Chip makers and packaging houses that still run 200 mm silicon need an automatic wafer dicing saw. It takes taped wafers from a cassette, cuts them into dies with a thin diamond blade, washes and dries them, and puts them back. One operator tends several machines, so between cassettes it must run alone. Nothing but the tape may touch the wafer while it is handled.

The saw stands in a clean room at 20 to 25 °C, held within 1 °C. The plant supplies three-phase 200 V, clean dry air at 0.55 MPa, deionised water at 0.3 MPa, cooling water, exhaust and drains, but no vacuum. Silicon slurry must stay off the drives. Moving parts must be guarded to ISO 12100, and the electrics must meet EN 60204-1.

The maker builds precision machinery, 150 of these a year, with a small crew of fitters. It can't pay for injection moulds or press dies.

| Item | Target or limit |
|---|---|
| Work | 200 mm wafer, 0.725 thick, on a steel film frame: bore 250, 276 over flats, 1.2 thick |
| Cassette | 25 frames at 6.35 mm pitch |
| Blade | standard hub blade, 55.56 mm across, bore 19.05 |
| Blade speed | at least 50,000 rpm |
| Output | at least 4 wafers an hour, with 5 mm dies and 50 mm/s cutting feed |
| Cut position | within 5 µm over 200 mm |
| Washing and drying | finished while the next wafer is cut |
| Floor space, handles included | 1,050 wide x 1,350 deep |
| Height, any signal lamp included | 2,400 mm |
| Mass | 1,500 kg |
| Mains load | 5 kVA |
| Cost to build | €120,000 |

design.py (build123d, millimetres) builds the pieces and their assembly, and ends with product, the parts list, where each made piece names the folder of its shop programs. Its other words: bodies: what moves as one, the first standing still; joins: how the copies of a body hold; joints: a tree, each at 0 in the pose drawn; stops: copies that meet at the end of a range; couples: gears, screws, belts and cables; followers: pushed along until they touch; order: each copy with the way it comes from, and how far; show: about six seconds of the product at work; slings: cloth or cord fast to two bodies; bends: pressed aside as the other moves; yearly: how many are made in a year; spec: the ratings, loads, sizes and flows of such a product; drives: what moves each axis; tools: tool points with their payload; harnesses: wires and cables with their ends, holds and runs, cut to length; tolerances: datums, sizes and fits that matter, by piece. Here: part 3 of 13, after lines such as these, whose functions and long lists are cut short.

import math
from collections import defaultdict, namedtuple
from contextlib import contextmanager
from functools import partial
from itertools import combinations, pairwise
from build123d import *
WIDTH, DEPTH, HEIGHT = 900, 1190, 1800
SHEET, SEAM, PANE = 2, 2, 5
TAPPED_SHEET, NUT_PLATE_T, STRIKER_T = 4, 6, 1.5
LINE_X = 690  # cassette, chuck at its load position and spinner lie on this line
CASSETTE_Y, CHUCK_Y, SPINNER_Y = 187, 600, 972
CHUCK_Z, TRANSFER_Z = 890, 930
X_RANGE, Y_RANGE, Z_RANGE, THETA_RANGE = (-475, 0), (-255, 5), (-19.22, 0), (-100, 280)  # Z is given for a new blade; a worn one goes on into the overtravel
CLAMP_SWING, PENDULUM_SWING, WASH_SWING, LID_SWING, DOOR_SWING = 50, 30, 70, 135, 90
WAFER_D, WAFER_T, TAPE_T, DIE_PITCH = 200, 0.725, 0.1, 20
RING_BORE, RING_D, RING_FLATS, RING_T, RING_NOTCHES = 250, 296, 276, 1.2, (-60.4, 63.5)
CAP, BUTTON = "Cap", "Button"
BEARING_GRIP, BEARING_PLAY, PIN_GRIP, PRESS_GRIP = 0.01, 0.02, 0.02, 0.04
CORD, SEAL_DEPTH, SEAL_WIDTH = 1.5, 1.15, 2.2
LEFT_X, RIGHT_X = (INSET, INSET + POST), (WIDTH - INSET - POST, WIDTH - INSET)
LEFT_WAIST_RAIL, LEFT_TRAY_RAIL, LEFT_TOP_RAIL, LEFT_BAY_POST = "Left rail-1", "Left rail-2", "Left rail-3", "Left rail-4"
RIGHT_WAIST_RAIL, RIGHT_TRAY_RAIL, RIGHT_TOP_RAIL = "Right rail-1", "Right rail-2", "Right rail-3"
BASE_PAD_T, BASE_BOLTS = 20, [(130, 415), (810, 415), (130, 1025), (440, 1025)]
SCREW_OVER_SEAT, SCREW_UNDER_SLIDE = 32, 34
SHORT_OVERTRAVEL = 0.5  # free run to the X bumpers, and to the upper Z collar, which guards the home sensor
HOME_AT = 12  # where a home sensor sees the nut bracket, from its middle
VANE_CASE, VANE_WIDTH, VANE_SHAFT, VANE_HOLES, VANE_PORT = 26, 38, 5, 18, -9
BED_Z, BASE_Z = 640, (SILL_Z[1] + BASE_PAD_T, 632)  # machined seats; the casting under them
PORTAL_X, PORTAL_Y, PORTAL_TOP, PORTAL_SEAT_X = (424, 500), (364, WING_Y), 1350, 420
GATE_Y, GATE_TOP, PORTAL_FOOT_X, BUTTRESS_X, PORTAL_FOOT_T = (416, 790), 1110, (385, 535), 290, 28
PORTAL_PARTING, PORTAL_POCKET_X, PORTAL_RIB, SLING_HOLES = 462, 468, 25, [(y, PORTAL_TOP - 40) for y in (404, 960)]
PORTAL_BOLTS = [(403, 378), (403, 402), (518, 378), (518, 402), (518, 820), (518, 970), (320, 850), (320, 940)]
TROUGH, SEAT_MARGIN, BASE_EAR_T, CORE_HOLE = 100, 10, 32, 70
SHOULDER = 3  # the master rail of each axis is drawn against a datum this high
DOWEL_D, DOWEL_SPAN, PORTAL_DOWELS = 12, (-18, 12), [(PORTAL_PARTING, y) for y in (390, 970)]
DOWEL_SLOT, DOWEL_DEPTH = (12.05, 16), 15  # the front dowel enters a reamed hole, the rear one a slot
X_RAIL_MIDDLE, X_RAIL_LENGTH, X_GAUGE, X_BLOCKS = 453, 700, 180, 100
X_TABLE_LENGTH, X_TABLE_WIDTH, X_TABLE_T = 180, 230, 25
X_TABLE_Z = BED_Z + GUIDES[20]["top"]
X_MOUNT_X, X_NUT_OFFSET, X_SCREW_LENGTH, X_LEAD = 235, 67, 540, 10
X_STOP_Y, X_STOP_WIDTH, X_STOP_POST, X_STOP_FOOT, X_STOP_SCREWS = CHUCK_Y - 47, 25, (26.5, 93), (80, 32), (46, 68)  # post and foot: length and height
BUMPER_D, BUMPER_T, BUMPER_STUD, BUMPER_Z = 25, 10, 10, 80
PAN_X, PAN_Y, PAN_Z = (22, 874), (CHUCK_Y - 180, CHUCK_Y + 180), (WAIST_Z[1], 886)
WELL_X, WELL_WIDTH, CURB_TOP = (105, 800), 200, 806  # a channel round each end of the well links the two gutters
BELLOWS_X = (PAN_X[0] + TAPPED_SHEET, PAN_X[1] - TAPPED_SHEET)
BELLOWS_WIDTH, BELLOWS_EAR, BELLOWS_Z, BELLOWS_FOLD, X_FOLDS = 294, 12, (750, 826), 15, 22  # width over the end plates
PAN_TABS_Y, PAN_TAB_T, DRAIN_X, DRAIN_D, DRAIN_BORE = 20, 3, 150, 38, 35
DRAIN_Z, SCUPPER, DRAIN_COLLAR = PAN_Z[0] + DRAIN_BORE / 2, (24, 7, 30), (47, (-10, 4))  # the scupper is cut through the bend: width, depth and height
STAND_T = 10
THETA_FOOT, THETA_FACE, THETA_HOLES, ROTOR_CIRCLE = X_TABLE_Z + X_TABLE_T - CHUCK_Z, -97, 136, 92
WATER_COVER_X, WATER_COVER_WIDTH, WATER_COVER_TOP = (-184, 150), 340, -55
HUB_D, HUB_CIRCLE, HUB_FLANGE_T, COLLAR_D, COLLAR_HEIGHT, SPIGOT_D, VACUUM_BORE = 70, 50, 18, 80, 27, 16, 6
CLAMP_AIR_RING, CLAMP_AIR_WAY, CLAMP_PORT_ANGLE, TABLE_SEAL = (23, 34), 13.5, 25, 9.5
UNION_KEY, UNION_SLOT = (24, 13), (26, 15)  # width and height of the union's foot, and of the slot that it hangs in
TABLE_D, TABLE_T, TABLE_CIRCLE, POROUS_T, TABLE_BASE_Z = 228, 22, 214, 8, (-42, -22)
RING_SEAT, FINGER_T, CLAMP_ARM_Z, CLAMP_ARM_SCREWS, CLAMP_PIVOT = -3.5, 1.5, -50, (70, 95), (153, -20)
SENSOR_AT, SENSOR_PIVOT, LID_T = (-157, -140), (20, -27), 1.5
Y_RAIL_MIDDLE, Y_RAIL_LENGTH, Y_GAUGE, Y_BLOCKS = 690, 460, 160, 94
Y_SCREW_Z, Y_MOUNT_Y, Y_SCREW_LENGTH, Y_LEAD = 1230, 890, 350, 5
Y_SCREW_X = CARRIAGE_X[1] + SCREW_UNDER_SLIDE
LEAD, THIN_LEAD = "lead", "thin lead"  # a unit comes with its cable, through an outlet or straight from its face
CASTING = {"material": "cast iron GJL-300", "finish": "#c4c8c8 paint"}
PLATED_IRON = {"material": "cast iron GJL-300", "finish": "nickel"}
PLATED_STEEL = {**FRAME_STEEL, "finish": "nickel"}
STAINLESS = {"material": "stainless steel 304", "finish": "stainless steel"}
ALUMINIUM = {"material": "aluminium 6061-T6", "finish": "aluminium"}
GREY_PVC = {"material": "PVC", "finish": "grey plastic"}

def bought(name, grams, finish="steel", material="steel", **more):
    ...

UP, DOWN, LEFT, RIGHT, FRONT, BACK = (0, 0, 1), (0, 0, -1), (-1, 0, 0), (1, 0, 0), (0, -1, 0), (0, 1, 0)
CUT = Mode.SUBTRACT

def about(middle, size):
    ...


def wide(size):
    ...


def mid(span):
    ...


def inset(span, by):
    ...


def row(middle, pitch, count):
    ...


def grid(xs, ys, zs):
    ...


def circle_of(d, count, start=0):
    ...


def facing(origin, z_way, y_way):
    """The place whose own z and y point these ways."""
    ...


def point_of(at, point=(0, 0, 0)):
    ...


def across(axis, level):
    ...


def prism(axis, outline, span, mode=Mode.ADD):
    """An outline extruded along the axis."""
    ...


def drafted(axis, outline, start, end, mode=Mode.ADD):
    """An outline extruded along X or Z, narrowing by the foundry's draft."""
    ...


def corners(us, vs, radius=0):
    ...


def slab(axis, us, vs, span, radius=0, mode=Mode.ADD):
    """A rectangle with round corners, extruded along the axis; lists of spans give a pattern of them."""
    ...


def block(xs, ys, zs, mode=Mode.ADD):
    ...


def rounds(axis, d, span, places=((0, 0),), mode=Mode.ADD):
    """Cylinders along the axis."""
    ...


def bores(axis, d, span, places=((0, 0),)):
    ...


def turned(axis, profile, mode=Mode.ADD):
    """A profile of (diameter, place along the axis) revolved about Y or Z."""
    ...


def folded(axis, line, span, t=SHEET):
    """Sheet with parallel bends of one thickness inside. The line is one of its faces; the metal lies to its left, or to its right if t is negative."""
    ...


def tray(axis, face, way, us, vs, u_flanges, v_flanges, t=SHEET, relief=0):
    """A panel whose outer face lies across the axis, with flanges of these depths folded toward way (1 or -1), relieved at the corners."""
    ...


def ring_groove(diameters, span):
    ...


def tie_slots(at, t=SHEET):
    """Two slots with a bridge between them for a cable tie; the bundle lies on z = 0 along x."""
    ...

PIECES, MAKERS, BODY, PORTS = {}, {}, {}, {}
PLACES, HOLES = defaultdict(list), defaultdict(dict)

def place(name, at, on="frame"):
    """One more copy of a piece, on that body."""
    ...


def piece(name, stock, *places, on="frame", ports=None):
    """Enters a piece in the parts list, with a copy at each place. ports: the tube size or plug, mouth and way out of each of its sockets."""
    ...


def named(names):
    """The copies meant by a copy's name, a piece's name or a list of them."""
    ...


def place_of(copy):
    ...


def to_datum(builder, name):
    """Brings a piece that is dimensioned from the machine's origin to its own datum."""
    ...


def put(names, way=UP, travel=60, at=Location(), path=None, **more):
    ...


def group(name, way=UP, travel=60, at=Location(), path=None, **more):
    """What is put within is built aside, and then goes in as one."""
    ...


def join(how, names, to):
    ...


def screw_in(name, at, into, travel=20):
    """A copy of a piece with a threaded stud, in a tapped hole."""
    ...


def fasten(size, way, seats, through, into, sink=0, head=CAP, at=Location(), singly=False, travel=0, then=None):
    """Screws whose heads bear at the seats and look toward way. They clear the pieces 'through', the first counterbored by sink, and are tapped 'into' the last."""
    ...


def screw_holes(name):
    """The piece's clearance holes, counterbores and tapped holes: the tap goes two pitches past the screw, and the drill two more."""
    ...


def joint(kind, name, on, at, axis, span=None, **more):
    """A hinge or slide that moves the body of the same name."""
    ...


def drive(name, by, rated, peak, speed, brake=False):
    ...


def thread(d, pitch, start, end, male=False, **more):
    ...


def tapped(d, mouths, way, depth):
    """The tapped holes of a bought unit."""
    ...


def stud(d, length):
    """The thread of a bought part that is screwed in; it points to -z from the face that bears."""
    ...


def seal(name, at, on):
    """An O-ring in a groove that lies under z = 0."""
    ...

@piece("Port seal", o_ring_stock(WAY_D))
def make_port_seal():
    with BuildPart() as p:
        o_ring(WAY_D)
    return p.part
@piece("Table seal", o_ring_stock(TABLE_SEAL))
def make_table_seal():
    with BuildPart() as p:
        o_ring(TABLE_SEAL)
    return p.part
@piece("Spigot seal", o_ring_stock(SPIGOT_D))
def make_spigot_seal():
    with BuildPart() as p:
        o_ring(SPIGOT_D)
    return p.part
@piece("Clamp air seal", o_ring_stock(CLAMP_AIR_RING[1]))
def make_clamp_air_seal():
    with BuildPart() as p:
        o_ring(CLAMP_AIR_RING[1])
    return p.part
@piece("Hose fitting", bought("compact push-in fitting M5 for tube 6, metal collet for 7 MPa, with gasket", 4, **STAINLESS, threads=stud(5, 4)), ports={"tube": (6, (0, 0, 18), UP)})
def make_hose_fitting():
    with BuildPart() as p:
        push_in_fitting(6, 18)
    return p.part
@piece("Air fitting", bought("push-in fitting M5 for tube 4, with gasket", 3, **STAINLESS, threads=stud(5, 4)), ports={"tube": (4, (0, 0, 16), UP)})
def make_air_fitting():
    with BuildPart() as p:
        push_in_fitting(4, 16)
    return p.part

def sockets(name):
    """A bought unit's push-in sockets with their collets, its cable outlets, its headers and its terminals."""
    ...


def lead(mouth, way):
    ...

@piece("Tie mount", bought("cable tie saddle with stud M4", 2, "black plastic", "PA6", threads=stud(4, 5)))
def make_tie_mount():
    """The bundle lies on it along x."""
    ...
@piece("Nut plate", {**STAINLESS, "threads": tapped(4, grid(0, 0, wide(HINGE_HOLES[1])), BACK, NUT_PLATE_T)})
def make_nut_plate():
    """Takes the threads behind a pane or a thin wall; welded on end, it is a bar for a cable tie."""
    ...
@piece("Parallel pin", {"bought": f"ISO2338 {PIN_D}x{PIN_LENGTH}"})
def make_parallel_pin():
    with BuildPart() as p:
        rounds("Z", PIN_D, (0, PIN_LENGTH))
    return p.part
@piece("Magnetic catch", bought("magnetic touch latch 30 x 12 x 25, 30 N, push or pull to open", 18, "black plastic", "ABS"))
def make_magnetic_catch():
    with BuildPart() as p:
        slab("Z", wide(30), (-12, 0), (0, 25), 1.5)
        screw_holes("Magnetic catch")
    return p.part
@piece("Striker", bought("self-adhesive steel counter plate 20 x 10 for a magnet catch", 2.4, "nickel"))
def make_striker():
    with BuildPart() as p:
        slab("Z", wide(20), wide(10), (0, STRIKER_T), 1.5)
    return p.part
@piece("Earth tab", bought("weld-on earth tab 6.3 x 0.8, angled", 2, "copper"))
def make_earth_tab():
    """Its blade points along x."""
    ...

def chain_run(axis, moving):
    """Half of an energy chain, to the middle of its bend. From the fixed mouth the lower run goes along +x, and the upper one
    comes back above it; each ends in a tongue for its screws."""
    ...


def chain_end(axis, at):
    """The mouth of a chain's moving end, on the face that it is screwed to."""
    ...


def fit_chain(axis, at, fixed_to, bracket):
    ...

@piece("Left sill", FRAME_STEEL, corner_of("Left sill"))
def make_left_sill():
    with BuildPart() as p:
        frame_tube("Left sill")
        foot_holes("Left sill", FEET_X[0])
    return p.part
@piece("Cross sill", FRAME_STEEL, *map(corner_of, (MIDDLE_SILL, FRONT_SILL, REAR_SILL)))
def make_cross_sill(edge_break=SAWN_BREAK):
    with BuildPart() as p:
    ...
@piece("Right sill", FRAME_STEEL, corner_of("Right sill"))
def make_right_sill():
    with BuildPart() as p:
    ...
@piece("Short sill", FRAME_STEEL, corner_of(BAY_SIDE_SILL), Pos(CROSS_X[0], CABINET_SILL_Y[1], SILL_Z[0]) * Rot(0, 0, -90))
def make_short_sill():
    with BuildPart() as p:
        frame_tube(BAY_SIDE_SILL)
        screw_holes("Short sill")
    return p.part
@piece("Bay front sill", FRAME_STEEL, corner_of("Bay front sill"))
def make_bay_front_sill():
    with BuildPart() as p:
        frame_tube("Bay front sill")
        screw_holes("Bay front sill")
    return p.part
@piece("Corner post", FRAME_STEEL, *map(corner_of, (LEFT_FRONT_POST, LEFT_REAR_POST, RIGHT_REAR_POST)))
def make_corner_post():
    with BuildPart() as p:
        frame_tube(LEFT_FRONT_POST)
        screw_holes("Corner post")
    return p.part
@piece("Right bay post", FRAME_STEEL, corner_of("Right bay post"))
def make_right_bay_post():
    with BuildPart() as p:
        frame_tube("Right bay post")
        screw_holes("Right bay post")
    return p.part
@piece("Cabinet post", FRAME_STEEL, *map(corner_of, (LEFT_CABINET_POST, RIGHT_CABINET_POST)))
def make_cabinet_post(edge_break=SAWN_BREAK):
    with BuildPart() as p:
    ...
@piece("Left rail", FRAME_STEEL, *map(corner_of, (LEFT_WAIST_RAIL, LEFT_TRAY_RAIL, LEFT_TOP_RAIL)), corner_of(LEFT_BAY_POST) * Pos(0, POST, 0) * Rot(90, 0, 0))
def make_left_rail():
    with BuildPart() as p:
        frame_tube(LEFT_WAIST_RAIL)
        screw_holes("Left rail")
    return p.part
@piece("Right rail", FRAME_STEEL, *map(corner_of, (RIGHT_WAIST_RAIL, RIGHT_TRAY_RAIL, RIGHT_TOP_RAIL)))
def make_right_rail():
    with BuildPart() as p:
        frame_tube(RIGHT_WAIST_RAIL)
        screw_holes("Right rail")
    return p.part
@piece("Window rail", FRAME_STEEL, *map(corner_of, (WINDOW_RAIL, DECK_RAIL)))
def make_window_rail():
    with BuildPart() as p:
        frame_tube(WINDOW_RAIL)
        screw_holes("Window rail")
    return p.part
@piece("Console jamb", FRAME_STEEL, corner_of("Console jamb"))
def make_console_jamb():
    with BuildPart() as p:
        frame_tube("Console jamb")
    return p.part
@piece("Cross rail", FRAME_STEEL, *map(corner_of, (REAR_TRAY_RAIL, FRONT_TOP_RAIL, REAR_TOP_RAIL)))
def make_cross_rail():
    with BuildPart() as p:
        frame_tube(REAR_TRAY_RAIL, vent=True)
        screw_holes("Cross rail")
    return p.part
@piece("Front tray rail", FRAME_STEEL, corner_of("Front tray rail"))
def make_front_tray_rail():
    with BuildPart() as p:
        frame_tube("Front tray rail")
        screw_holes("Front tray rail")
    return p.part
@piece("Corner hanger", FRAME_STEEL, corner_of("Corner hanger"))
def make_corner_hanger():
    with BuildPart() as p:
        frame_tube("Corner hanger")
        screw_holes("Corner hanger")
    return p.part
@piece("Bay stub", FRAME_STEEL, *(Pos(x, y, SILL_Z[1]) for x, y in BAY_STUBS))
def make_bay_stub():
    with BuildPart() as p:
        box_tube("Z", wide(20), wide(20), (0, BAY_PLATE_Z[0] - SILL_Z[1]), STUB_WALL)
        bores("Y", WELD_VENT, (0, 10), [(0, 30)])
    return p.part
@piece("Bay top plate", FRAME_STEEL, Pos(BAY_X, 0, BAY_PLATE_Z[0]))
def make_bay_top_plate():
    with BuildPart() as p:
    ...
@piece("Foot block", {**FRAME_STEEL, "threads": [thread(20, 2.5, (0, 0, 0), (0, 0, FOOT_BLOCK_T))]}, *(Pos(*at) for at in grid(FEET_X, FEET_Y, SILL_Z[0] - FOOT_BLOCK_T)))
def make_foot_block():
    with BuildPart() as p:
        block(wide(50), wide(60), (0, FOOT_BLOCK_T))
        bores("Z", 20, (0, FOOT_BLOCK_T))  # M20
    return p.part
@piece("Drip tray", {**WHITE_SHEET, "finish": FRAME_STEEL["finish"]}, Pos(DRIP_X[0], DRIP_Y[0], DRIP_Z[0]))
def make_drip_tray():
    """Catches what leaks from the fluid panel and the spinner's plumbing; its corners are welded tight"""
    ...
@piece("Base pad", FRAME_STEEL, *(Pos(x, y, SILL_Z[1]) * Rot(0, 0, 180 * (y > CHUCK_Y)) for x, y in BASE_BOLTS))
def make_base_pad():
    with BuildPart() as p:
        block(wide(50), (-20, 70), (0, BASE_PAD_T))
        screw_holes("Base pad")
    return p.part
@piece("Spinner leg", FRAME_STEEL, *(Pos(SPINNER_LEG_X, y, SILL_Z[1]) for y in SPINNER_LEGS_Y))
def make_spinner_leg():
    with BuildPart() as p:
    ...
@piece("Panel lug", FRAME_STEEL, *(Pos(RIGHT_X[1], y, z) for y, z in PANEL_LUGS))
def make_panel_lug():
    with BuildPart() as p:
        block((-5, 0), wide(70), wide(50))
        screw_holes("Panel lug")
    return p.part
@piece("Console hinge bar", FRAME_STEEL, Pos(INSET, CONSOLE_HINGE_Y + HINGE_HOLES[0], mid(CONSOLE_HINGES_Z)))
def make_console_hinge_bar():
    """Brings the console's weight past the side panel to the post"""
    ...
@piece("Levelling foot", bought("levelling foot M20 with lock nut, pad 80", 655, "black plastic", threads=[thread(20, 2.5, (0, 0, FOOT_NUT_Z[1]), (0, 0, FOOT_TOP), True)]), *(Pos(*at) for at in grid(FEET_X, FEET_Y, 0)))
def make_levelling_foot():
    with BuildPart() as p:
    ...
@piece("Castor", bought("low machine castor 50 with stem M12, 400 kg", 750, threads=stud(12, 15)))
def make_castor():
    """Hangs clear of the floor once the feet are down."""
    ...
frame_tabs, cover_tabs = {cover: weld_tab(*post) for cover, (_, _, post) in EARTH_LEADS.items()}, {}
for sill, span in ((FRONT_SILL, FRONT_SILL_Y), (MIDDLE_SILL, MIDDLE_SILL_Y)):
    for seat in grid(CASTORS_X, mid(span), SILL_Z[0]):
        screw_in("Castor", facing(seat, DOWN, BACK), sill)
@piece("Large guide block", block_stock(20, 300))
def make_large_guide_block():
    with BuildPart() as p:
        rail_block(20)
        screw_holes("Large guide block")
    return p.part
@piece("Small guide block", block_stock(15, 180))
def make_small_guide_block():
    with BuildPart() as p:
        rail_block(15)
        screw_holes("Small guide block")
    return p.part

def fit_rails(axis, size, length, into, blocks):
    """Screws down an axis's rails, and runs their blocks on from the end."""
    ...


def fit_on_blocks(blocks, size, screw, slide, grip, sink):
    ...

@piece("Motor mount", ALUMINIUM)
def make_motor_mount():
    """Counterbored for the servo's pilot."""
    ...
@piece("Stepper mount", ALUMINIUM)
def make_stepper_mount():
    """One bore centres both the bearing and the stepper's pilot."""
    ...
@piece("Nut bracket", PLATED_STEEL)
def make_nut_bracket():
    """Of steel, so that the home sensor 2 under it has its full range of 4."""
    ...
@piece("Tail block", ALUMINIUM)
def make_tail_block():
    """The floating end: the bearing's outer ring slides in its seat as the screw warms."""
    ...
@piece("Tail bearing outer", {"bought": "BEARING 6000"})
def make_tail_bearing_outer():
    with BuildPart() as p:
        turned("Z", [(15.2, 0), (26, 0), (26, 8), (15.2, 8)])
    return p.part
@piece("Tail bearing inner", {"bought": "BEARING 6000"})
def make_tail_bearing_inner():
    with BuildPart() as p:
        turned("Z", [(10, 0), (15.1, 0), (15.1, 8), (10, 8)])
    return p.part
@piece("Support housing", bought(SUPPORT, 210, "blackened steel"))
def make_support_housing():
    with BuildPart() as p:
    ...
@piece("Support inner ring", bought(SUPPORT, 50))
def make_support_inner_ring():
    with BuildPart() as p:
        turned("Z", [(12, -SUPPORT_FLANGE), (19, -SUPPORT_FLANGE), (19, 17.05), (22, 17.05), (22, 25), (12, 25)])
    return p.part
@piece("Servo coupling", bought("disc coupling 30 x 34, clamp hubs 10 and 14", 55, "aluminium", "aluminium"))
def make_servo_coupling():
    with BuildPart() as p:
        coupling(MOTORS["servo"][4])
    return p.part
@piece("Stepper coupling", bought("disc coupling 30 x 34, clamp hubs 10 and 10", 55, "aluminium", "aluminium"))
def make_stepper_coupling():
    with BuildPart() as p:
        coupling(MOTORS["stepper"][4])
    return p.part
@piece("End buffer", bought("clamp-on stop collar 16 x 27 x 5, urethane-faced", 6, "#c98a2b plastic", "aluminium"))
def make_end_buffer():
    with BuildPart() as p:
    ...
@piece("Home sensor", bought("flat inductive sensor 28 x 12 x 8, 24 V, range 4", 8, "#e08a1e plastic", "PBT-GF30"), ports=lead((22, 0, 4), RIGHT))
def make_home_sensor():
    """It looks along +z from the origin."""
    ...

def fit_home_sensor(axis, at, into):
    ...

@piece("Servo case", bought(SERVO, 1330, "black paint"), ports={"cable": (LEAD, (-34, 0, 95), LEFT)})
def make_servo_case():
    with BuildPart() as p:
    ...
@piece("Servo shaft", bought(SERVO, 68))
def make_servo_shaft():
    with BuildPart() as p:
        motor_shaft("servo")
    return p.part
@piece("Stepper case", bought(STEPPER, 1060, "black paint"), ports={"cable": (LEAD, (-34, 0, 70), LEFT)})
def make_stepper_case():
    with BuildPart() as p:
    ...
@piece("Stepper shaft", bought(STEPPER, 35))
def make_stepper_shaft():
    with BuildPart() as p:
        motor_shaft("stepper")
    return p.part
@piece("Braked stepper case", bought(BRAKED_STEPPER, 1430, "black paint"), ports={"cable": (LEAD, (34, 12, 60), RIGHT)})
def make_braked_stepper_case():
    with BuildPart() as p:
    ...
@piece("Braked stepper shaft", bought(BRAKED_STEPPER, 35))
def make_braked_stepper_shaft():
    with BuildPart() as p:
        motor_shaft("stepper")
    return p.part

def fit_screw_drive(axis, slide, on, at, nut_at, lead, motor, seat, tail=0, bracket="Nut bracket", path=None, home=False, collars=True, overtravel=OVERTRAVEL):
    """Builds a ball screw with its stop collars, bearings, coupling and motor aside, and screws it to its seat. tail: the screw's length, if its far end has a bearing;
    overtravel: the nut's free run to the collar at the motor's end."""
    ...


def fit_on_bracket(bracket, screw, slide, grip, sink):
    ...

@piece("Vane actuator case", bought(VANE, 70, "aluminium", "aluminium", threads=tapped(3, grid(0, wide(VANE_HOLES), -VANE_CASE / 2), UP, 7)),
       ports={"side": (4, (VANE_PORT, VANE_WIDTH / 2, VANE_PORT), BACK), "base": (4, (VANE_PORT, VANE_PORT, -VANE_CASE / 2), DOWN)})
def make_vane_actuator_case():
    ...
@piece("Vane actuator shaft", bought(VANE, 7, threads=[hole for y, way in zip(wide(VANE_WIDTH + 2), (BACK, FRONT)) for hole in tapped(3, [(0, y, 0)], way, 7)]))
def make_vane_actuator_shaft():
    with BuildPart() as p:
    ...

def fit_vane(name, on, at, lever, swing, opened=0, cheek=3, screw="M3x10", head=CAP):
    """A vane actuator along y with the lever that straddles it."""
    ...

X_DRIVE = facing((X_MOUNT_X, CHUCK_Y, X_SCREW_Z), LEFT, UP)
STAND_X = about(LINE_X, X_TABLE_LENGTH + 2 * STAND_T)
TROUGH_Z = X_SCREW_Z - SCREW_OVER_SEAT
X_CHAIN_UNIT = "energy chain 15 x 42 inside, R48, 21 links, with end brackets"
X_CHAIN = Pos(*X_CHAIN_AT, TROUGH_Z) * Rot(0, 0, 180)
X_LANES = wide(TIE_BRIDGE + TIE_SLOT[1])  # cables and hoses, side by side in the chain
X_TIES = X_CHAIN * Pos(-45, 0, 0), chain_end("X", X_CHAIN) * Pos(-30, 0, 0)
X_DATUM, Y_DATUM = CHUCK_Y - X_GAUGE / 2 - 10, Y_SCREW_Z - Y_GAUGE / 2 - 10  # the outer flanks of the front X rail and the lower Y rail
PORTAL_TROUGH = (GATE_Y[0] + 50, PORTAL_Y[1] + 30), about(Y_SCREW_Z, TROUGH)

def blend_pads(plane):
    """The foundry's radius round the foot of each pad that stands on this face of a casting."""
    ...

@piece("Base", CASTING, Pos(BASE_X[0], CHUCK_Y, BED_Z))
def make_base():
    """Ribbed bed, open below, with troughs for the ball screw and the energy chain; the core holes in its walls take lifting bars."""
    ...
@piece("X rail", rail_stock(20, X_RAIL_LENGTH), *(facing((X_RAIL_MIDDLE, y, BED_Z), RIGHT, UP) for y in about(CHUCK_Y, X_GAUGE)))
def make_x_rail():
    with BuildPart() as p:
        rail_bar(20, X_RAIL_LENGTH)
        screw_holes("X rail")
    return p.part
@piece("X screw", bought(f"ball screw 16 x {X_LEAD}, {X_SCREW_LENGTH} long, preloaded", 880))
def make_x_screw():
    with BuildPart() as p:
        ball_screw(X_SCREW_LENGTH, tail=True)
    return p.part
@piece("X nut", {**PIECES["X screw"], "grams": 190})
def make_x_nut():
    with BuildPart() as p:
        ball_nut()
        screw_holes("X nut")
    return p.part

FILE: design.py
@piece("X table", PLATED_IRON, Pos(LINE_X, CHUCK_Y, X_TABLE_Z), on="x axis")
def make_x_table():
    with BuildPart() as p:
        block(wide(X_TABLE_LENGTH), wide(X_TABLE_WIDTH), (0, X_TABLE_T))
        slab("Z", wide(UNION_SLOT[0]), (-24, X_TABLE_WIDTH), (X_TABLE_T - UNION_SLOT[1], X_TABLE_T), 11, CUT)  # keeps the rotary union from turning, and leads its hoses out
        screw_holes("X table")
    return p.part


@piece("X stop", PLATED_STEEL, *(Pos(x, X_STOP_Y, TROUGH_Z) * Rot(0, 0, turn)
                                 for x, turn in zip(inset((STAND_X[0] + X_RANGE[0], STAND_X[1]), -SHORT_OVERTRAVEL - BUMPER_T - X_STOP_POST[0]), (0, 180))))
def make_x_stop():
    """Stands on the base beside the screw; its bumper meets the cover stand where the table backs it."""
    with BuildPart() as p:
        (post, top), (length, foot) = X_STOP_POST, X_STOP_FOOT
        prism("Y", [(0, 0), (length, 0), (length, foot), (post, foot, 9), (post, top), (0, top)], wide(X_STOP_WIDTH))
        screw_holes("X stop")
    return p.part


@piece("X bumper", bought("urethane bumper 25 x 10, 95 Shore A, on a steel plate with stud M8", 19, "#c98a2b plastic", "rubber PU", threads=stud(8, BUMPER_STUD)))
def make_x_bumper():
    with BuildPart() as p:
        turned("Z", [(0, -BUMPER_STUD), (8, -BUMPER_STUD), (8, 0), (BUMPER_D, 0), (BUMPER_D, BUMPER_T - 1), (BUMPER_D - 2, BUMPER_T), (0, BUMPER_T)])
    return p.part


@piece("X chain fixed run", bought(X_CHAIN_UNIT, 45, "black plastic", "PA6-GF30"))
def make_x_chain_fixed_run():
    with BuildPart() as p:
        chain_run("X", moving=False)
        screw_holes("X chain fixed run")
    return p.part


@piece("X chain", bought(X_CHAIN_UNIT, 125, "black plastic", "PA6-GF30"))
def make_x_chain():
    with BuildPart() as p:
        chain_run("X", moving=True)
        screw_holes("X chain")
    return p.part


@piece("X chain bracket", STAINLESS, chain_end("X", X_CHAIN), on="x axis")
def make_x_chain_bracket():
    with BuildPart() as p:
        slab("Z", (-42, 0), (-30, 68), (-5, 0), 3)
        for lane in X_LANES:
            tie_slots(Pos(-30, lane, 0), 5)
        screw_holes("X chain bracket")
    return p.part


@piece("Drain pan", STAINLESS, Pos(PAN_X[0], PAN_Y[0], PAN_Z[0]))
def make_drain_pan():
    with BuildPart() as p:
        depth = PAN_Z[1] - PAN_Z[0]
        tray("Z", PAN_Z[0], 1, inset(PAN_X, TAPPED_SHEET), PAN_Y, (0, 0), (depth, depth))
        slab("Z", WELL_X, about(CHUCK_Y, WELL_WIDTH), PAN_Z, SHEET, CUT)
        block(about(DRAIN_X, SCUPPER[0]), (PAN_Y[1] - SCUPPER[1], PAN_Y[1]), (PAN_Z[0], PAN_Z[0] + SCUPPER[2]), CUT)
        to_datum(p, "Drain pan")
        screw_holes("Drain pan")
    return p.part


@piece("Pan end wall", STAINLESS, *(Pos(x, CHUCK_Y, PAN_Z[0]) for x in inset(PAN_X, TAPPED_SHEET / 2)))
def make_pan_end_wall():
    with BuildPart() as p:
        (front, back), top = wide(PAN_Y[1] - PAN_Y[0]), PAN_Z[1] - PAN_Z[0]
        prism("X", [(front, 0, 2 * SHEET), (back, 0, 2 * SHEET), (back, top), (front, top)], wide(TAPPED_SHEET))
        screw_holes("Pan end wall")
    return p.part


@piece("Pan curb", STAINLESS, *(Pos(mid(WELL_X), CHUCK_Y, PAN_Z[0] + SHEET) * Rot(0, 0, turn) for turn in (0, 180)))
def make_pan_curb():
    """One side and one end of the well."""
    with BuildPart() as p:
        (left, right), (front, back) = wide(WELL_X[1] - WELL_X[0]), wide(WELL_WIDTH)
        folded("Z", [(right + SHEET, front), (left, front), (left, back)], (0, CURB_TOP - PAN_Z[0] - SHEET))
    return p.part


@piece("Pan tab", STAINLESS, *(Pos(mid(xs), y, PAN_Z[0]) * Rot(0, 0, turn) for xs in (LEFT_X, RIGHT_X) for y, turn in zip(PAN_Y, (180, 0))))
def make_pan_tab():
    """Screwed to the pan above its water line."""
    with BuildPart() as p:
        folded("X", [(0, 110), (0, 0), (PAN_TABS_Y, 0)], wide(18), PAN_TAB_T)
        screw_holes("Pan tab")
    return p.part


@piece("Drain stub", STAINLESS, Pos(DRAIN_X, PAN_Y[1], DRAIN_Z))
def make_drain_stub():
    """Its lip reaches under the pan's scupper, and its bore lies below the floor, so that no slurry stands."""
    with BuildPart() as p:
        (collar, (lip, shoulder)), floor = DRAIN_COLLAR, -DRAIN_BORE / 2
        turned("Y", [(DRAIN_BORE - 1, lip), (collar, lip), (collar, shoulder), (DRAIN_D, shoulder), (DRAIN_D, 40), (DRAIN_BORE - 1, 40)])
        prism("X", [(lip, floor), (0, floor, 2 * SHEET), (0, collar), (lip, collar)], wide(collar), CUT)
    return p.part

@piece("Drain pipe", GREY_PVC, Pos(DRAIN_X, PAN_Y[1] + 10, DRAIN_Z))
def make_drain_pipe():
    with BuildPart() as p:
        length = DEPTH - PAN_Y[1] - 10
        turned("Y", [(DRAIN_D + 0.1, 0), (DRAIN_D + 6, 0), (DRAIN_D + 6, length), (DRAIN_D + 0.1, length)])
    return p.part


def portal_body(stock=0):
    """As cast, parted in the middle of its thickness, with this much stock on the faces that are machined."""
    (front, back), low, top = PORTAL_Y, BED_Z - 5, PORTAL_TOP + 5
    for y in row(mid((GATE_Y[1], back)), 88, 3):
        drafted("X", corners(about(y, PORTAL_RIB + 4), (BED_Z + 10, 870)), PORTAL_PARTING, BUTTRESS_X + 10)
    prism("Y", [(BUTTRESS_X, BED_Z + 15), (PORTAL_X[0] + 6, 870), (BUTTRESS_X, 870)], PORTAL_Y, CUT)
    for end in (PORTAL_X[0], PORTAL_X[1] + stock):
        drafted("X", [(front, low), (GATE_Y[0], low), (GATE_Y[0], GATE_TOP, 40), (GATE_Y[1], GATE_TOP, 40), (GATE_Y[1], low), (back, low), (back, top, 15), (front, top, 15)], PORTAL_PARTING, end)
    for ys, ends in (((front, GATE_Y[0]), PORTAL_FOOT_X), ((GATE_Y[1], back), (BUTTRESS_X, PORTAL_FOOT_X[1]))):
        for end in ends:
            drafted("X", corners(ys, (low, BED_Z + PORTAL_FOOT_T + 4)), PORTAL_PARTING, end)
    for z in about(Y_SCREW_Z, Y_GAUGE):
        drafted("X", corners(about(Y_RAIL_MIDDLE, Y_RAIL_LENGTH + 20), about(z, 32), 5), PORTAL_X[0], PORTAL_SEAT_X - max(stock, SHOULDER))
    blend_pads(Plane.YZ.offset(PORTAL_X[0]))
    pockets = [(inset((GATE_Y[1], back), 35), about(z, 110)) for z in row(890, 140, 3)] + [(about(y, 130), about(z, 50)) for y in row(700, 160, 3) for z in about(Y_SCREW_Z, 140)]
    for ys, zs in pockets:
        drafted("X", corners(ys, zs, 15), PORTAL_X[1] + stock, PORTAL_POCKET_X + 10 * (zs[0] > GATE_TOP), CUT)


@piece("Portal", CASTING, Pos(PORTAL_SEAT_X, PORTAL_Y[0], BED_Z))
def make_portal():
    """Bridge over the X axis: Y runs on its left face, the transfer arms on its right."""
    with BuildPart() as p:
        portal_body()
        block((BUTTRESS_X, PORTAL_FOOT_X[1]), PORTAL_Y, (BED_Z, PORTAL_TOP), Mode.INTERSECT)
        block((PORTAL_X[1], PORTAL_FOOT_X[1]), PORTAL_Y, (BED_Z + PORTAL_FOOT_T + 3, PORTAL_TOP), CUT)
        block((PORTAL_SEAT_X - SHOULDER, PORTAL_SEAT_X), PORTAL_Y, (Y_DATUM, PORTAL_TOP), CUT)
        bores("Z", DOWEL_D + PIN_GRIP, (BED_Z, BED_Z + DOWEL_DEPTH), PORTAL_DOWELS[:1])
        slab("Z", *map(about, PORTAL_DOWELS[1], DOWEL_SLOT), (BED_Z, BED_Z + DOWEL_DEPTH), 5.5, CUT)
        slab("X", *PORTAL_TROUGH, (PORTAL_SEAT_X, Y_SCREW_X + SCREW_OVER_SEAT), 20, CUT)
        bores("X", 30, PORTAL_X, SLING_HOLES)
        to_datum(p, "Portal")
        screw_holes("Portal")
    return p.part


@piece("Portal dowel", {"bought": f"ISO2338 {DOWEL_D}x{DOWEL_SPAN[1] - DOWEL_SPAN[0]}"}, *(Pos(*at, BED_Z + DOWEL_SPAN[0]) for at in PORTAL_DOWELS))
def make_portal_dowel():
    with BuildPart() as p:
        rounds("Z", DOWEL_D, (0, DOWEL_SPAN[1] - DOWEL_SPAN[0]))
        chamfer(p.edges().filter_by(GeomType.CIRCLE), 1.2)
    return p.part


def pleats(axis, length, folds, section, end_plate):
    """Bellows along the axis between two end plates; section(k) is the outline at a crest (0) or a root (1)."""
    sections = []
    for k in range(2 * folds + 1):
        with BuildSketch(across(axis, SHEET + (length - 2 * SHEET) * k / (2 * folds))) as cut:
            Polygon(*section(k % 2), align=None)
        sections.append(cut.sketch.face())
    loft(sections, ruled=True)
    for span in ((0, SHEET), (length - SHEET, length)):
        prism(axis, end_plate, span)


def x_bellows(length, t):
    def arch(half, top, side, crown):
        return [(half, 0), (half, top), (-half, top), (-half, 0), (side - half, 0), (side - half, top - crown), (half - side, top - crown), (half - side, 0)]
    half, top = BELLOWS_WIDTH / 2 - BELLOWS_EAR, BELLOWS_Z[1] - BELLOWS_Z[0]
    pleats("X", length, X_FOLDS, lambda root: arch(half - root * BELLOWS_FOLD, top - root * BELLOWS_FOLD, t, t), arch(half + BELLOWS_EAR, top, BELLOWS_EAR + BELLOWS_FOLD, BELLOWS_FOLD))


X_BELLOWS = bought("way cover bellows 270 x 76, 66 to 570 long, PU-coated fabric with end plates", 320, "black fabric", "fabric")


@piece("Left X bellows", X_BELLOWS, Pos(BELLOWS_X[0], CHUCK_Y, BELLOWS_Z[0]), on="x axis")
def make_left_x_bellows():
    with BuildPart() as p:
        x_bellows(STAND_X[0] - BELLOWS_X[0], 1)
        screw_holes("Left X bellows")
    return p.part


@piece("Right X bellows", X_BELLOWS, Pos(STAND_X[1], CHUCK_Y, BELLOWS_Z[0]))
def make_right_x_bellows():
    with BuildPart() as p:
        x_bellows(BELLOWS_X[1] - STAND_X[1], 4)
        screw_holes("Right X bellows")
    return p.part


put("Base", path=[[0, 0, 5], [0, 30, 0], [0, 0, 1650]])
fasten("M12x50", UP, [(x, y, BASE_Z[0] + BASE_EAR_T) for x, y in BASE_BOLTS], "Base", "Base pad", 2)
joint("slide", "x axis", "frame", (LINE_X, CHUCK_Y, X_TABLE_Z), RIGHT, X_RANGE)
x_blocks = [place("Large guide block", facing(at, RIGHT, UP), "x axis") for at in grid(about(LINE_X, X_BLOCKS), about(CHUCK_Y, X_GAUGE), BED_Z)]
fit_rails("X", 20, X_RAIL_LENGTH, "Base", x_blocks)
fit_home_sensor("X", Pos(LINE_X + X_NUT_OFFSET + HOME_AT, CHUCK_Y, TROUGH_Z) * Rot(0, 0, 90), "Base")
x_bracket, x_motor = fit_screw_drive("X", "x axis", "frame", X_DRIVE, X_DRIVE * Pos(0, 0, X_MOUNT_X - LINE_X - X_NUT_OFFSET), X_LEAD, "Servo", "Base", X_SCREW_LENGTH,
                                     path=[[20, 0, 0], [0, 0, 300]], collars=False)
drive("x axis", x_motor, 700, 2100, 600)
for end_stop in named("X stop"):
    put(end_stop, UP, 120)
    fasten("M12x50", UP, grid(X_STOP_SCREWS, 0, X_STOP_FOOT[1]), end_stop, "Base", at=place_of(end_stop))
    screw_in("X bumper", place_of(end_stop) * facing((X_STOP_POST[0], 0, BUMPER_Z), RIGHT, UP), end_stop)
put("X table")
fit_on_blocks(x_blocks, 20, "M5x25", "X table", 19, 6)
fit_on_bracket(x_bracket, "M6x25", "X table", 16, 9)
put("X chain bracket")
fasten("M4x12", UP, grid((-12, -30), 61, 0), "X chain bracket", "X table", at=chain_end("X", X_CHAIN))
fit_chain("X", X_CHAIN, "Base", "X chain bracket")
x_ties = [screw_in("Tie mount", X_TIES[0] * Pos(0, lane, 0), "Base") for lane in X_LANES]
put("Portal dowel", UP, 25)
join("press", "Portal dowel", "Base")
put("Portal", path=[[0, 0, 15], [0, 25, 0], [0, 0, 1200]])
fasten("M12x50", UP, [(x, y, BED_Z + PORTAL_FOOT_T) for x, y in PORTAL_BOLTS], "Portal", "Base", 4, singly=True)
with group("pan", path=[[0, 0, 8], [-900, 0, 0]]):
    put("Drain pan")
    put("Pan curb-1")
    put("Pan curb-2")
    put("Pan end wall-1", LEFT)
    put("Pan end wall-2", RIGHT)
    put("Drain stub", BACK)
join("weld", ["Pan curb", "Pan end wall", "Drain stub"], "Drain pan")  # TIG, leak tested
join("weld", "Pan curb-1", "Pan curb-2")
for tab in named("Pan tab"):
    put(tab, UP, 170)
    fasten("M5x12", UP, [(0, 13, PAN_TAB_T)], tab, [LEFT_WAIST_RAIL, RIGHT_WAIST_RAIL], at=place_of(tab))
    fasten("M3x6", FRONT, [(0, -SHEET, 102)], "Drain pan", tab, head=BUTTON, at=place_of(tab), then=[[0, 0, 120]])
put("Drain pipe", BACK)
join("glue", "Drain pipe", "Drain stub")


# ======== Theta axis, chuck, frame clamps and blade height sensor
CHUCK = Pos(LINE_X, CHUCK_Y, CHUCK_Z)
QUARTERS = [Rot(0, 0, 90 * k) for k in range(4)]
SENSOR = CHUCK * Pos(*SENSOR_AT)
LID_PIVOT = SENSOR * Pos(SENSOR_PIVOT[0], 0, SENSOR_PIVOT[1])
SENSOR_FEEDS, SENSOR_FEED = [(SENSOR_PIVOT[0] + VANE_PORT, VANE_PORT), (0, 0)], 7  # the lid's hose and the fork's lead
UNION, UNION_FOOT = CHUCK * Pos(0, 0, THETA_FACE - 3), THETA_FOOT - UNION_KEY[1] - THETA_FACE + 3
ROTARY_UNION = "rotary union 34, two passages for vacuum and air, on ball bearings, with face seals"
THETA_MOTOR = "direct-drive motor 150 x 98, 10 N m, with crossed roller bearing and encoder"


def vacuum_table(t=TABLE_T):
    """Ring and cross grooves under the porous plate lead to the passage in the middle."""
    turned("Z", [(VACUUM_BORE, -t), (TABLE_D, -t), (TABLE_D, -1), (TABLE_D - 2, 0), (WAFER_D + 0.1, 0), (WAFER_D + 0.1, -POROUS_T), (VACUUM_BORE, -POROUS_T)])
    groove = (-POROUS_T - 1.5, -POROUS_T)
    for d in row(120, 40, 4):
        ring_groove(about(d, 7), groove)
    block(wide(180), wide(3.5), groove, CUT)
    block(wide(3.5), wide(180), groove, CUT)


def table_base():
    """Its skirt and the collar under it make a labyrinth; O-rings seal the vacuum passage below and above."""
    (low, top), seat = TABLE_BASE_Z, SPIGOT_D + 2 * SEAL_WIDTH
    turned("Z", [(VACUUM_BORE, top), (VACUUM_BORE, low + 6), (SPIGOT_D, low + 6), (SPIGOT_D, low + SEAL_DEPTH), (seat, low + SEAL_DEPTH), (seat, low),
                 (COLLAR_D + 6, low), (COLLAR_D + 6, low - 10), (COLLAR_D + 14, low - 10), (COLLAR_D + 14, low), (TABLE_D, low), (TABLE_D, top)])
    ring_groove(about(TABLE_SEAL + CORD, 2 * SEAL_WIDTH), (top - SEAL_DEPTH, top))


def spigot(z, bore):
    """The profile of the pilot on which a table's base sits."""
    return [(SPIGOT_D - 0.03, z), (SPIGOT_D - 0.03, z + 4.5), (SPIGOT_D - 1, z + 5), (bore, z + 5)]


def film_frame(z):
    """Film frame 200, its notches toward +y."""
    span = (z, z + RING_T)
    rounds("Z", RING_D, span)
    block(wide(RING_FLATS), wide(RING_FLATS), span, Mode.INTERSECT)
    bores("Z", RING_BORE, span)
    for x in RING_NOTCHES:
        prism("Z", [(x, RING_FLATS / 2 - 12), (x + 6, RING_FLATS / 2), (x - 6, RING_FLATS / 2)], span, CUT)


@piece("Theta motor case", bought(THETA_MOTOR, 6800, "black paint"), CHUCK * Pos(0, 0, THETA_FOOT), on="x axis", ports={"cable": (LEAD, (0, 79, 20), BACK)})
def make_theta_motor_case():
    with BuildPart() as p:
        height = THETA_FACE - THETA_FOOT - 8.05
        slab("Z", wide(160), wide(160), (0, 12), 10)
        rounds("Z", 150, (12, height))
        bores("Z", 60.06, (0, height))
        sockets("Theta motor case")
        screw_holes("Theta motor case")
    return p.part


@piece("Theta motor rotor", bought(THETA_MOTOR, 2200, threads=tapped(6, [(x, y, 0) for x, y in circle_of(ROTOR_CIRCLE, 4)], DOWN, 8)), CHUCK * Pos(0, 0, THETA_FACE), on="theta")
def make_theta_motor_rotor():
    with BuildPart() as p:
        bottom = THETA_FOOT - THETA_FACE + 2
        turned("Z", [(36, bottom), (60, bottom), (60, -8), (110, -8), (110, 0), (36, 0)])
        screw_holes("Theta motor rotor")
    return p.part


@piece("Theta hub", {**STAINLESS, "threads": [thread(10, 1, (0, 0, -3), (0, 0, 7))]}, CHUCK * Pos(0, 0, THETA_FACE), on="theta")
def make_theta_hub():
    """Vacuum rises through the middle, and the clamps' air beside it."""
    with BuildPart() as p:
        top = TABLE_BASE_Z[0] - THETA_FACE
        turned("Z", [(VACUUM_BORE, 10), (9, 10), (9, 7), (10, 7), (10, -3), (35, -3), (35.96, -2.5), (35.96, 0), (110, 0), (110, HUB_FLANGE_T), (HUB_D, HUB_FLANGE_T), (HUB_D, top), *spigot(top, VACUUM_BORE)])
        bores("Z", 4, (-3, top), [(CLAMP_AIR_WAY, 0)])
        screw_holes("Theta hub")
    return p.part


@piece("Rotary union rotor", bought(ROTARY_UNION, 150, "stainless steel", threads=[thread(10, 1, (0, 0, 0), (0, 0, 8), True)]), UNION, on="theta")
def make_rotary_union_rotor():
    with BuildPart() as p:
        turned("Z", [(VACUUM_BORE, 8), (10, 8), (10, 0), (35, 0), (35, -10), (16, -10), (16, -80), (VACUUM_BORE, -80)])
        ring_groove(about(2 * CLAMP_AIR_WAY, 8), (-3, 0))
    return p.part


@piece("Rotary union housing", bought(ROTARY_UNION, 190, "aluminium", "aluminium"), UNION, on="x axis",
       ports={"vacuum": (6, (5, 12, UNION_FOOT + 6), BACK), "air": (4, (-6, 12, UNION_FOOT + 6), BACK)})
def make_rotary_union_housing():
    """It hangs on its rotor, clear of the X table below and at both sides."""
    with BuildPart() as p:
        rounds("Z", 34, (UNION_FOOT + UNION_KEY[1], -10.05))
        block(wide(UNION_KEY[0]), wide(UNION_KEY[0]), (UNION_FOOT, UNION_FOOT + UNION_KEY[1]))
        bores("Z", 16.06, (-80.05, -10))
        sockets("Rotary union housing")
    return p.part


@piece("Cover stand", ALUMINIUM, *(Pos(x, CHUCK_Y, X_TABLE_Z) * Rot(0, 0, turn) for x, turn in zip(inset(STAND_X, STAND_T), (180, 0))), on="x axis")
def make_cover_stand():
    """Reaches up through the pan's well, and takes a bellows' end and the water cover."""
    with BuildPart() as p:
        top, low = CHUCK_Z + WATER_COVER_TOP - SHEET - X_TABLE_Z, BELLOWS_Z[0] - X_TABLE_Z
        stem, slot_top = WELL_WIDTH / 2 - 5, CURB_TOP + 4 - X_TABLE_Z
        side = [(stem, 2), (stem, slot_top, 5), (stem + 12, slot_top, 5), (stem + 12, low), (BELLOWS_WIDTH / 2, low), (BELLOWS_WIDTH / 2, top)]
        prism("X", side + [(-y, *rest) for y, *rest in side[::-1]], (0, STAND_T))
        screw_holes("Cover stand")
    return p.part


@piece("Water cover", STAINLESS, CHUCK * Pos(0, 0, WATER_COVER_TOP), on="x axis")
def make_water_cover():
    with BuildPart() as p:
        tray("Z", 0, -1, WATER_COVER_X, wide(WATER_COVER_WIDTH), (0, 0), (40, 40))
        bores("Z", COLLAR_D + 0.2, (-SHEET, 0))
        bores("Z", SENSOR_FEED, (-SHEET, 0), [(SENSOR_AT[0] + x, SENSOR_AT[1] + y) for x, y in SENSOR_FEEDS])
        screw_holes("Water cover")
    return p.part


@piece("Water collar", STAINLESS, CHUCK * Pos(0, 0, TABLE_BASE_Z[0] - 2 - COLLAR_HEIGHT), on="x axis")
def make_water_collar():
    with BuildPart() as p:
        turned("Z", [(COLLAR_D - 4, 0), (COLLAR_D, 0), (COLLAR_D, COLLAR_HEIGHT), (COLLAR_D - 4, COLLAR_HEIGHT)])
    return p.part


@piece("Table base", ALUMINIUM, CHUCK, on="theta")
def make_table_base():
    """A ring channel and four drillings share the air out to the clamps."""
    with BuildPart() as p:
        low, middle = TABLE_BASE_Z[0], mid(TABLE_BASE_Z)
        table_base()
        ring_groove(CLAMP_AIR_RING, (low, middle + 3))
        ring_groove((CLAMP_AIR_RING[0], CLAMP_AIR_RING[1] + 2 * CORD + 0.2), (low, low + SEAL_DEPTH))
        with Locations(*(Rot(0, 0, CLAMP_PORT_ANGLE) * quarter * facing((TABLE_D / 2, 0, middle), RIGHT, UP) for quarter in QUARTERS)):
            Cylinder(2, TABLE_D / 2 - CLAMP_AIR_WAY, align=(Align.CENTER, Align.CENTER, Align.MAX), mode=CUT)
        screw_holes("Table base")
    return p.part


@piece("Chuck body", STAINLESS, CHUCK, on="theta")
def make_chuck_body():
    with BuildPart() as p:
        vacuum_table()
        screw_holes("Chuck body")
    return p.part


@piece("Porous plate", {"material": "ceramic Al2O3", "finish": "#6f6a66 plastic"}, CHUCK, on="theta")
def make_porous_plate():
    """Coarse alumina fired with a pore former: 60% open porosity, pores of 10 to 25 microns. It is bonded face down on a lapping plate, flush with its table's rim."""
    with BuildPart() as p:
        rounds("Z", WAFER_D, (-POROUS_T, 0))
    return p.part


@piece("Clamp arm", ALUMINIUM, *(CHUCK * quarter for quarter in QUARTERS), on="theta")
def make_clamp_arm():
    with BuildPart() as p:
        end, shelf = CLAMP_PIVOT[0] + VANE_CASE / 2, CLAMP_PIVOT[1] - VANE_CASE / 2
        inner, outer = RING_BORE / 2 + 2, RING_FLATS / 2
        prism("Y", [(55, CLAMP_ARM_Z), (end, CLAMP_ARM_Z), (end, shelf), (outer, shelf), (outer, RING_SEAT), (inner, RING_SEAT), (inner, TABLE_BASE_Z[0]), (55, TABLE_BASE_Z[0])], wide(28))
        screw_holes("Clamp arm")
    return p.part


@piece("Clamp finger", STAINLESS)
def make_clamp_finger():
    """Draws the frame down just so far that the finger lies under the blade's path."""
    with BuildPart() as p:
        under = RING_SEAT + RING_T - CLAMP_PIVOT[1]
        prism("Y", [(-23, under), (-11, under, 5.2), (-6, -6, 4), (8, -6, 4), (-5, under + FINGER_T), (-23, under + FINGER_T)], wide(VANE_WIDTH + 8))
        block((-24, 10), wide(VANE_WIDTH + 2), (-7, under), CUT)
        block((-8, 10), wide(VANE_WIDTH + 2), (under, under + FINGER_T), CUT)
        screw_holes("Clamp finger")
    return p.part


@piece("Sensor base", STAINLESS, SENSOR, on="x axis")
def make_sensor_base():
    with BuildPart() as p:
        block((-24, SENSOR_PIVOT[0] + 10), wide(VANE_WIDTH), (WATER_COVER_TOP, SENSOR_PIVOT[1] - VANE_CASE / 2))
        bores("Z", SENSOR_FEED, (WATER_COVER_TOP, SENSOR_PIVOT[1]), SENSOR_FEEDS)
        screw_holes("Sensor base")
    return p.part


@piece("Sensor grommet", bought("push-in rubber grommet 7, bore 4.4", 0.3, "black rubber", "rubber EPDM"), *(SENSOR * Pos(x, y, WATER_COVER_TOP - SHEET) for x, y in SENSOR_FEEDS), on="x axis")
def make_sensor_grommet():
    with BuildPart() as p:
        turned("Z", [(4.4, 1), (6, -1), (10, -1), (10, 0), (SENSOR_FEED + 0.2, 0), (SENSOR_FEED + 0.2, 5), (SENSOR_FEED - 1, 6), (4.4, 6)])
    return p.part


@piece("Height sensor", bought("optical fork sensor 24 V, gap 8, IP67", 25, "black plastic", "PBT-GF30"), SENSOR, on="x axis", ports=lead((0, 0, SENSOR_PIVOT[1] - VANE_CASE / 2), DOWN))
def make_height_sensor():
    """The blade dips into its beam, 2 above the chuck's face."""
    with BuildPart() as p:
        foot = SENSOR_PIVOT[1] - VANE_CASE / 2
        block(wide(10), wide(22), (foot, 3))
        block((-14, -5), wide(22), (foot, foot + 4))
        block(wide(10), wide(8), (-6, 3), CUT)
        screw_holes("Height sensor")
    return p.part


@piece("Sensor lid", STAINLESS)
def make_sensor_lid():
    """Keeps slurry off the fork; it tips to the right about its actuator."""
    with BuildPart() as p:
        half, top = VANE_WIDTH / 2 + 1 + LID_T, 37
        folded("X", [(-half, -7), (-half, top), (half, top), (half, -7)], (-46, 7), -LID_T)
        prism("Y", [(-46, 4), (-8, 4), (-8, -7, 3), (7, -7, 3), (7, 4), (-3, top - 6), (-3, top), (-30, top), (-30, top - 4), (-37.5, top - 4), (-46, 24)], wide(2 * half), Mode.INTERSECT)
        folded("Y", [(-31.5, top), (-34, top), (-46, 24), (-46, 4)], wide(VANE_WIDTH), LID_T)
        block((-31.5, -30), wide(2 * half - 4 * LID_T), (top - LID_T, top))
        screw_holes("Sensor lid")
    return p.part


@piece("Film frame", bought("film frame 200", 150, "stainless steel", "stainless steel 420", prop=True), CHUCK * Pos(0, 0, RING_SEAT), on="theta")
def make_film_frame():
    with BuildPart() as p:
        film_frame(0)
    return p.part


@piece("Dicing tape", bought("dicing tape 0.1", 6, "#3f78c8 plastic", "PVC", prop=True), CHUCK, on="theta")
def make_dicing_tape():
    """Drawn down over the chuck's rim by the frame."""
    with BuildPart() as p:
        turned("Z", [(0, 0), (TABLE_D, 0), (RING_BORE, RING_SEAT), (RING_BORE, RING_SEAT + RING_T), (TABLE_D + 0.2, TAPE_T), (0, TAPE_T)])
    return p.part


@piece("Wafer", bought("wafer 200, half cut", 53, "chrome", "silicon", prop=True), CHUCK * Pos(0, 0, TAPE_T), on="theta")
def make_wafer():
    with BuildPart() as p:
        rounds("Z", WAFER_D, (0, WAFER_T))
        prism("Z", [(0, WAFER_D / 2 - 1), (2, WAFER_D / 2 + 1), (-2, WAFER_D / 2 + 1)], (0, WAFER_T), CUT)
        lanes = [about(lane, 0.5) for lane in row(0, DIE_PITCH, 10)]
        slab("Z", wide(WAFER_D), lanes, (0.2, WAFER_T), mode=CUT)
        slab("Z", lanes, wide(WAFER_D), (0.2, WAFER_T), mode=CUT)
    return p.part

def fit_table(seat, body, plate):
    """Sets a table with its bonded plate on the seal in its base."""
    seal("Table seal", seat, BODY[named(body)[0]])
    put(body)
    put(plate)
    join("glue", plate, body)


joint("hinge", "theta", "x axis", point_of(CHUCK), UP, THETA_RANGE)
drive("theta", ["Theta motor case", "Theta motor rotor"], 10, 30, 360)
put(["Theta motor case", "Theta motor rotor"], UP, 200)
fasten("M6x25", UP, grid(wide(THETA_HOLES), wide(THETA_HOLES - 30), THETA_FOOT + 12), "Theta motor case", "X table", at=CHUCK)
with group("theta hub", UP, 140):
    put("Theta hub")
    put(["Rotary union rotor", "Rotary union housing"], DOWN, 15)
fasten("M6x25", UP, [(x, y, THETA_FACE + HUB_FLANGE_T) for x, y in circle_of(ROTOR_CIRCLE, 4)], "Theta hub", "Theta motor rotor", at=CHUCK)
put("Cover stand", UP, 220)
for at in PLACES["Cover stand"]:
    fasten("M5x20", RIGHT, grid(STAND_T, wide(172), X_TABLE_T / 2), "Cover stand", "X table", at=at)
lid_ties = [screw_in("Tie mount", facing((STAND_X[1] - STAND_T, CHUCK_Y + y, CURB_TOP + z), LEFT, across_it), "Cover stand-2", 8) for y, z, across_it in ((50, -66, BACK), (0, 12, UP))]
put(["Left X bellows", "Right X bellows"], UP, 140)
for bellows, way, x, into in (("Left X bellows", RIGHT, BELLOWS_X[0], "Pan end wall"), ("Left X bellows", LEFT, STAND_X[0], "Cover stand"),
                              ("Right X bellows", RIGHT, STAND_X[1], "Cover stand"), ("Right X bellows", LEFT, BELLOWS_X[1], "Pan end wall")):
    size = "M4x8" if into == "Cover stand" else "M4x6"
    fasten(size, way, grid(x + way[0] * SHEET, about(CHUCK_Y, BELLOWS_WIDTH - BELLOWS_EAR), mid(BELLOWS_Z)), bellows, into, head=BUTTON, then=[[way[0] * 20, 0, 0], [0, 0, 120]])
with group("water cover", UP, 120):
    put("Water cover")
    put("Water collar")
    with group("height sensor"):
        put("Sensor base")
        put("Height sensor")
        fasten("M3x10", UP, grid(-10, wide(14), SENSOR_PIVOT[1] - VANE_CASE / 2 + 4), "Height sensor", "Sensor base", at=SENSOR)
        lid_vane = fit_vane("sensor lid", "x axis", LID_PIVOT, "Sensor lid", LID_SWING, cheek=LID_T, screw="M3x6", head=BUTTON)
        fasten("M3x16", DOWN, grid(0, wide(VANE_HOLES), -24), "Sensor base", lid_vane, 4, at=LID_PIVOT)
    fasten("M4x8", DOWN, grid((-19, 10), 0, WATER_COVER_TOP - SHEET), "Water cover", "Sensor base", head=BUTTON, at=SENSOR)
    put("Sensor grommet", DOWN, 10)
join("press", "Sensor grommet", "Water cover")
join("weld", "Water collar", "Water cover")
fasten("M4x12", UP, grid(wide(X_TABLE_LENGTH + STAND_T), wide(BELLOWS_WIDTH - 30), WATER_COVER_TOP), "Water cover", "Cover stand", head=BUTTON, at=CHUCK)
for name in ("Spigot seal", "Clamp air seal"):
    seal(name, CHUCK * Pos(0, 0, TABLE_BASE_Z[0] + SEAL_DEPTH), "theta")
clamp_lines = []
with group("clamps", UP, 80):
    put("Table base")
    put("Clamp arm", DOWN)
    for k, quarter in enumerate(QUARTERS, 1):
        pivot_at = CHUCK * quarter * Pos(CLAMP_PIVOT[0], 0, CLAMP_PIVOT[1])
        fasten("M4x12", DOWN, grid(CLAMP_ARM_SCREWS, 0, CLAMP_ARM_Z + 4.5), f"Clamp arm-{k}", "Table base", 4.5, at=CHUCK * quarter)
        vane = fit_vane(f"clamp {k}", "theta", pivot_at, "Clamp finger", CLAMP_SWING, opened=CLAMP_SWING)
        fasten("M3x16", DOWN, grid(0, wide(VANE_HOLES), -24), f"Clamp arm-{k}", vane, 6, at=pivot_at)
        port_at = CHUCK * quarter * Rot(0, 0, CLAMP_PORT_ANGLE) * facing((TABLE_D / 2, 0, mid(TABLE_BASE_Z)), RIGHT, UP)
        clamp_lines.append((screw_in("Air fitting", port_at, "Table base"), vane))
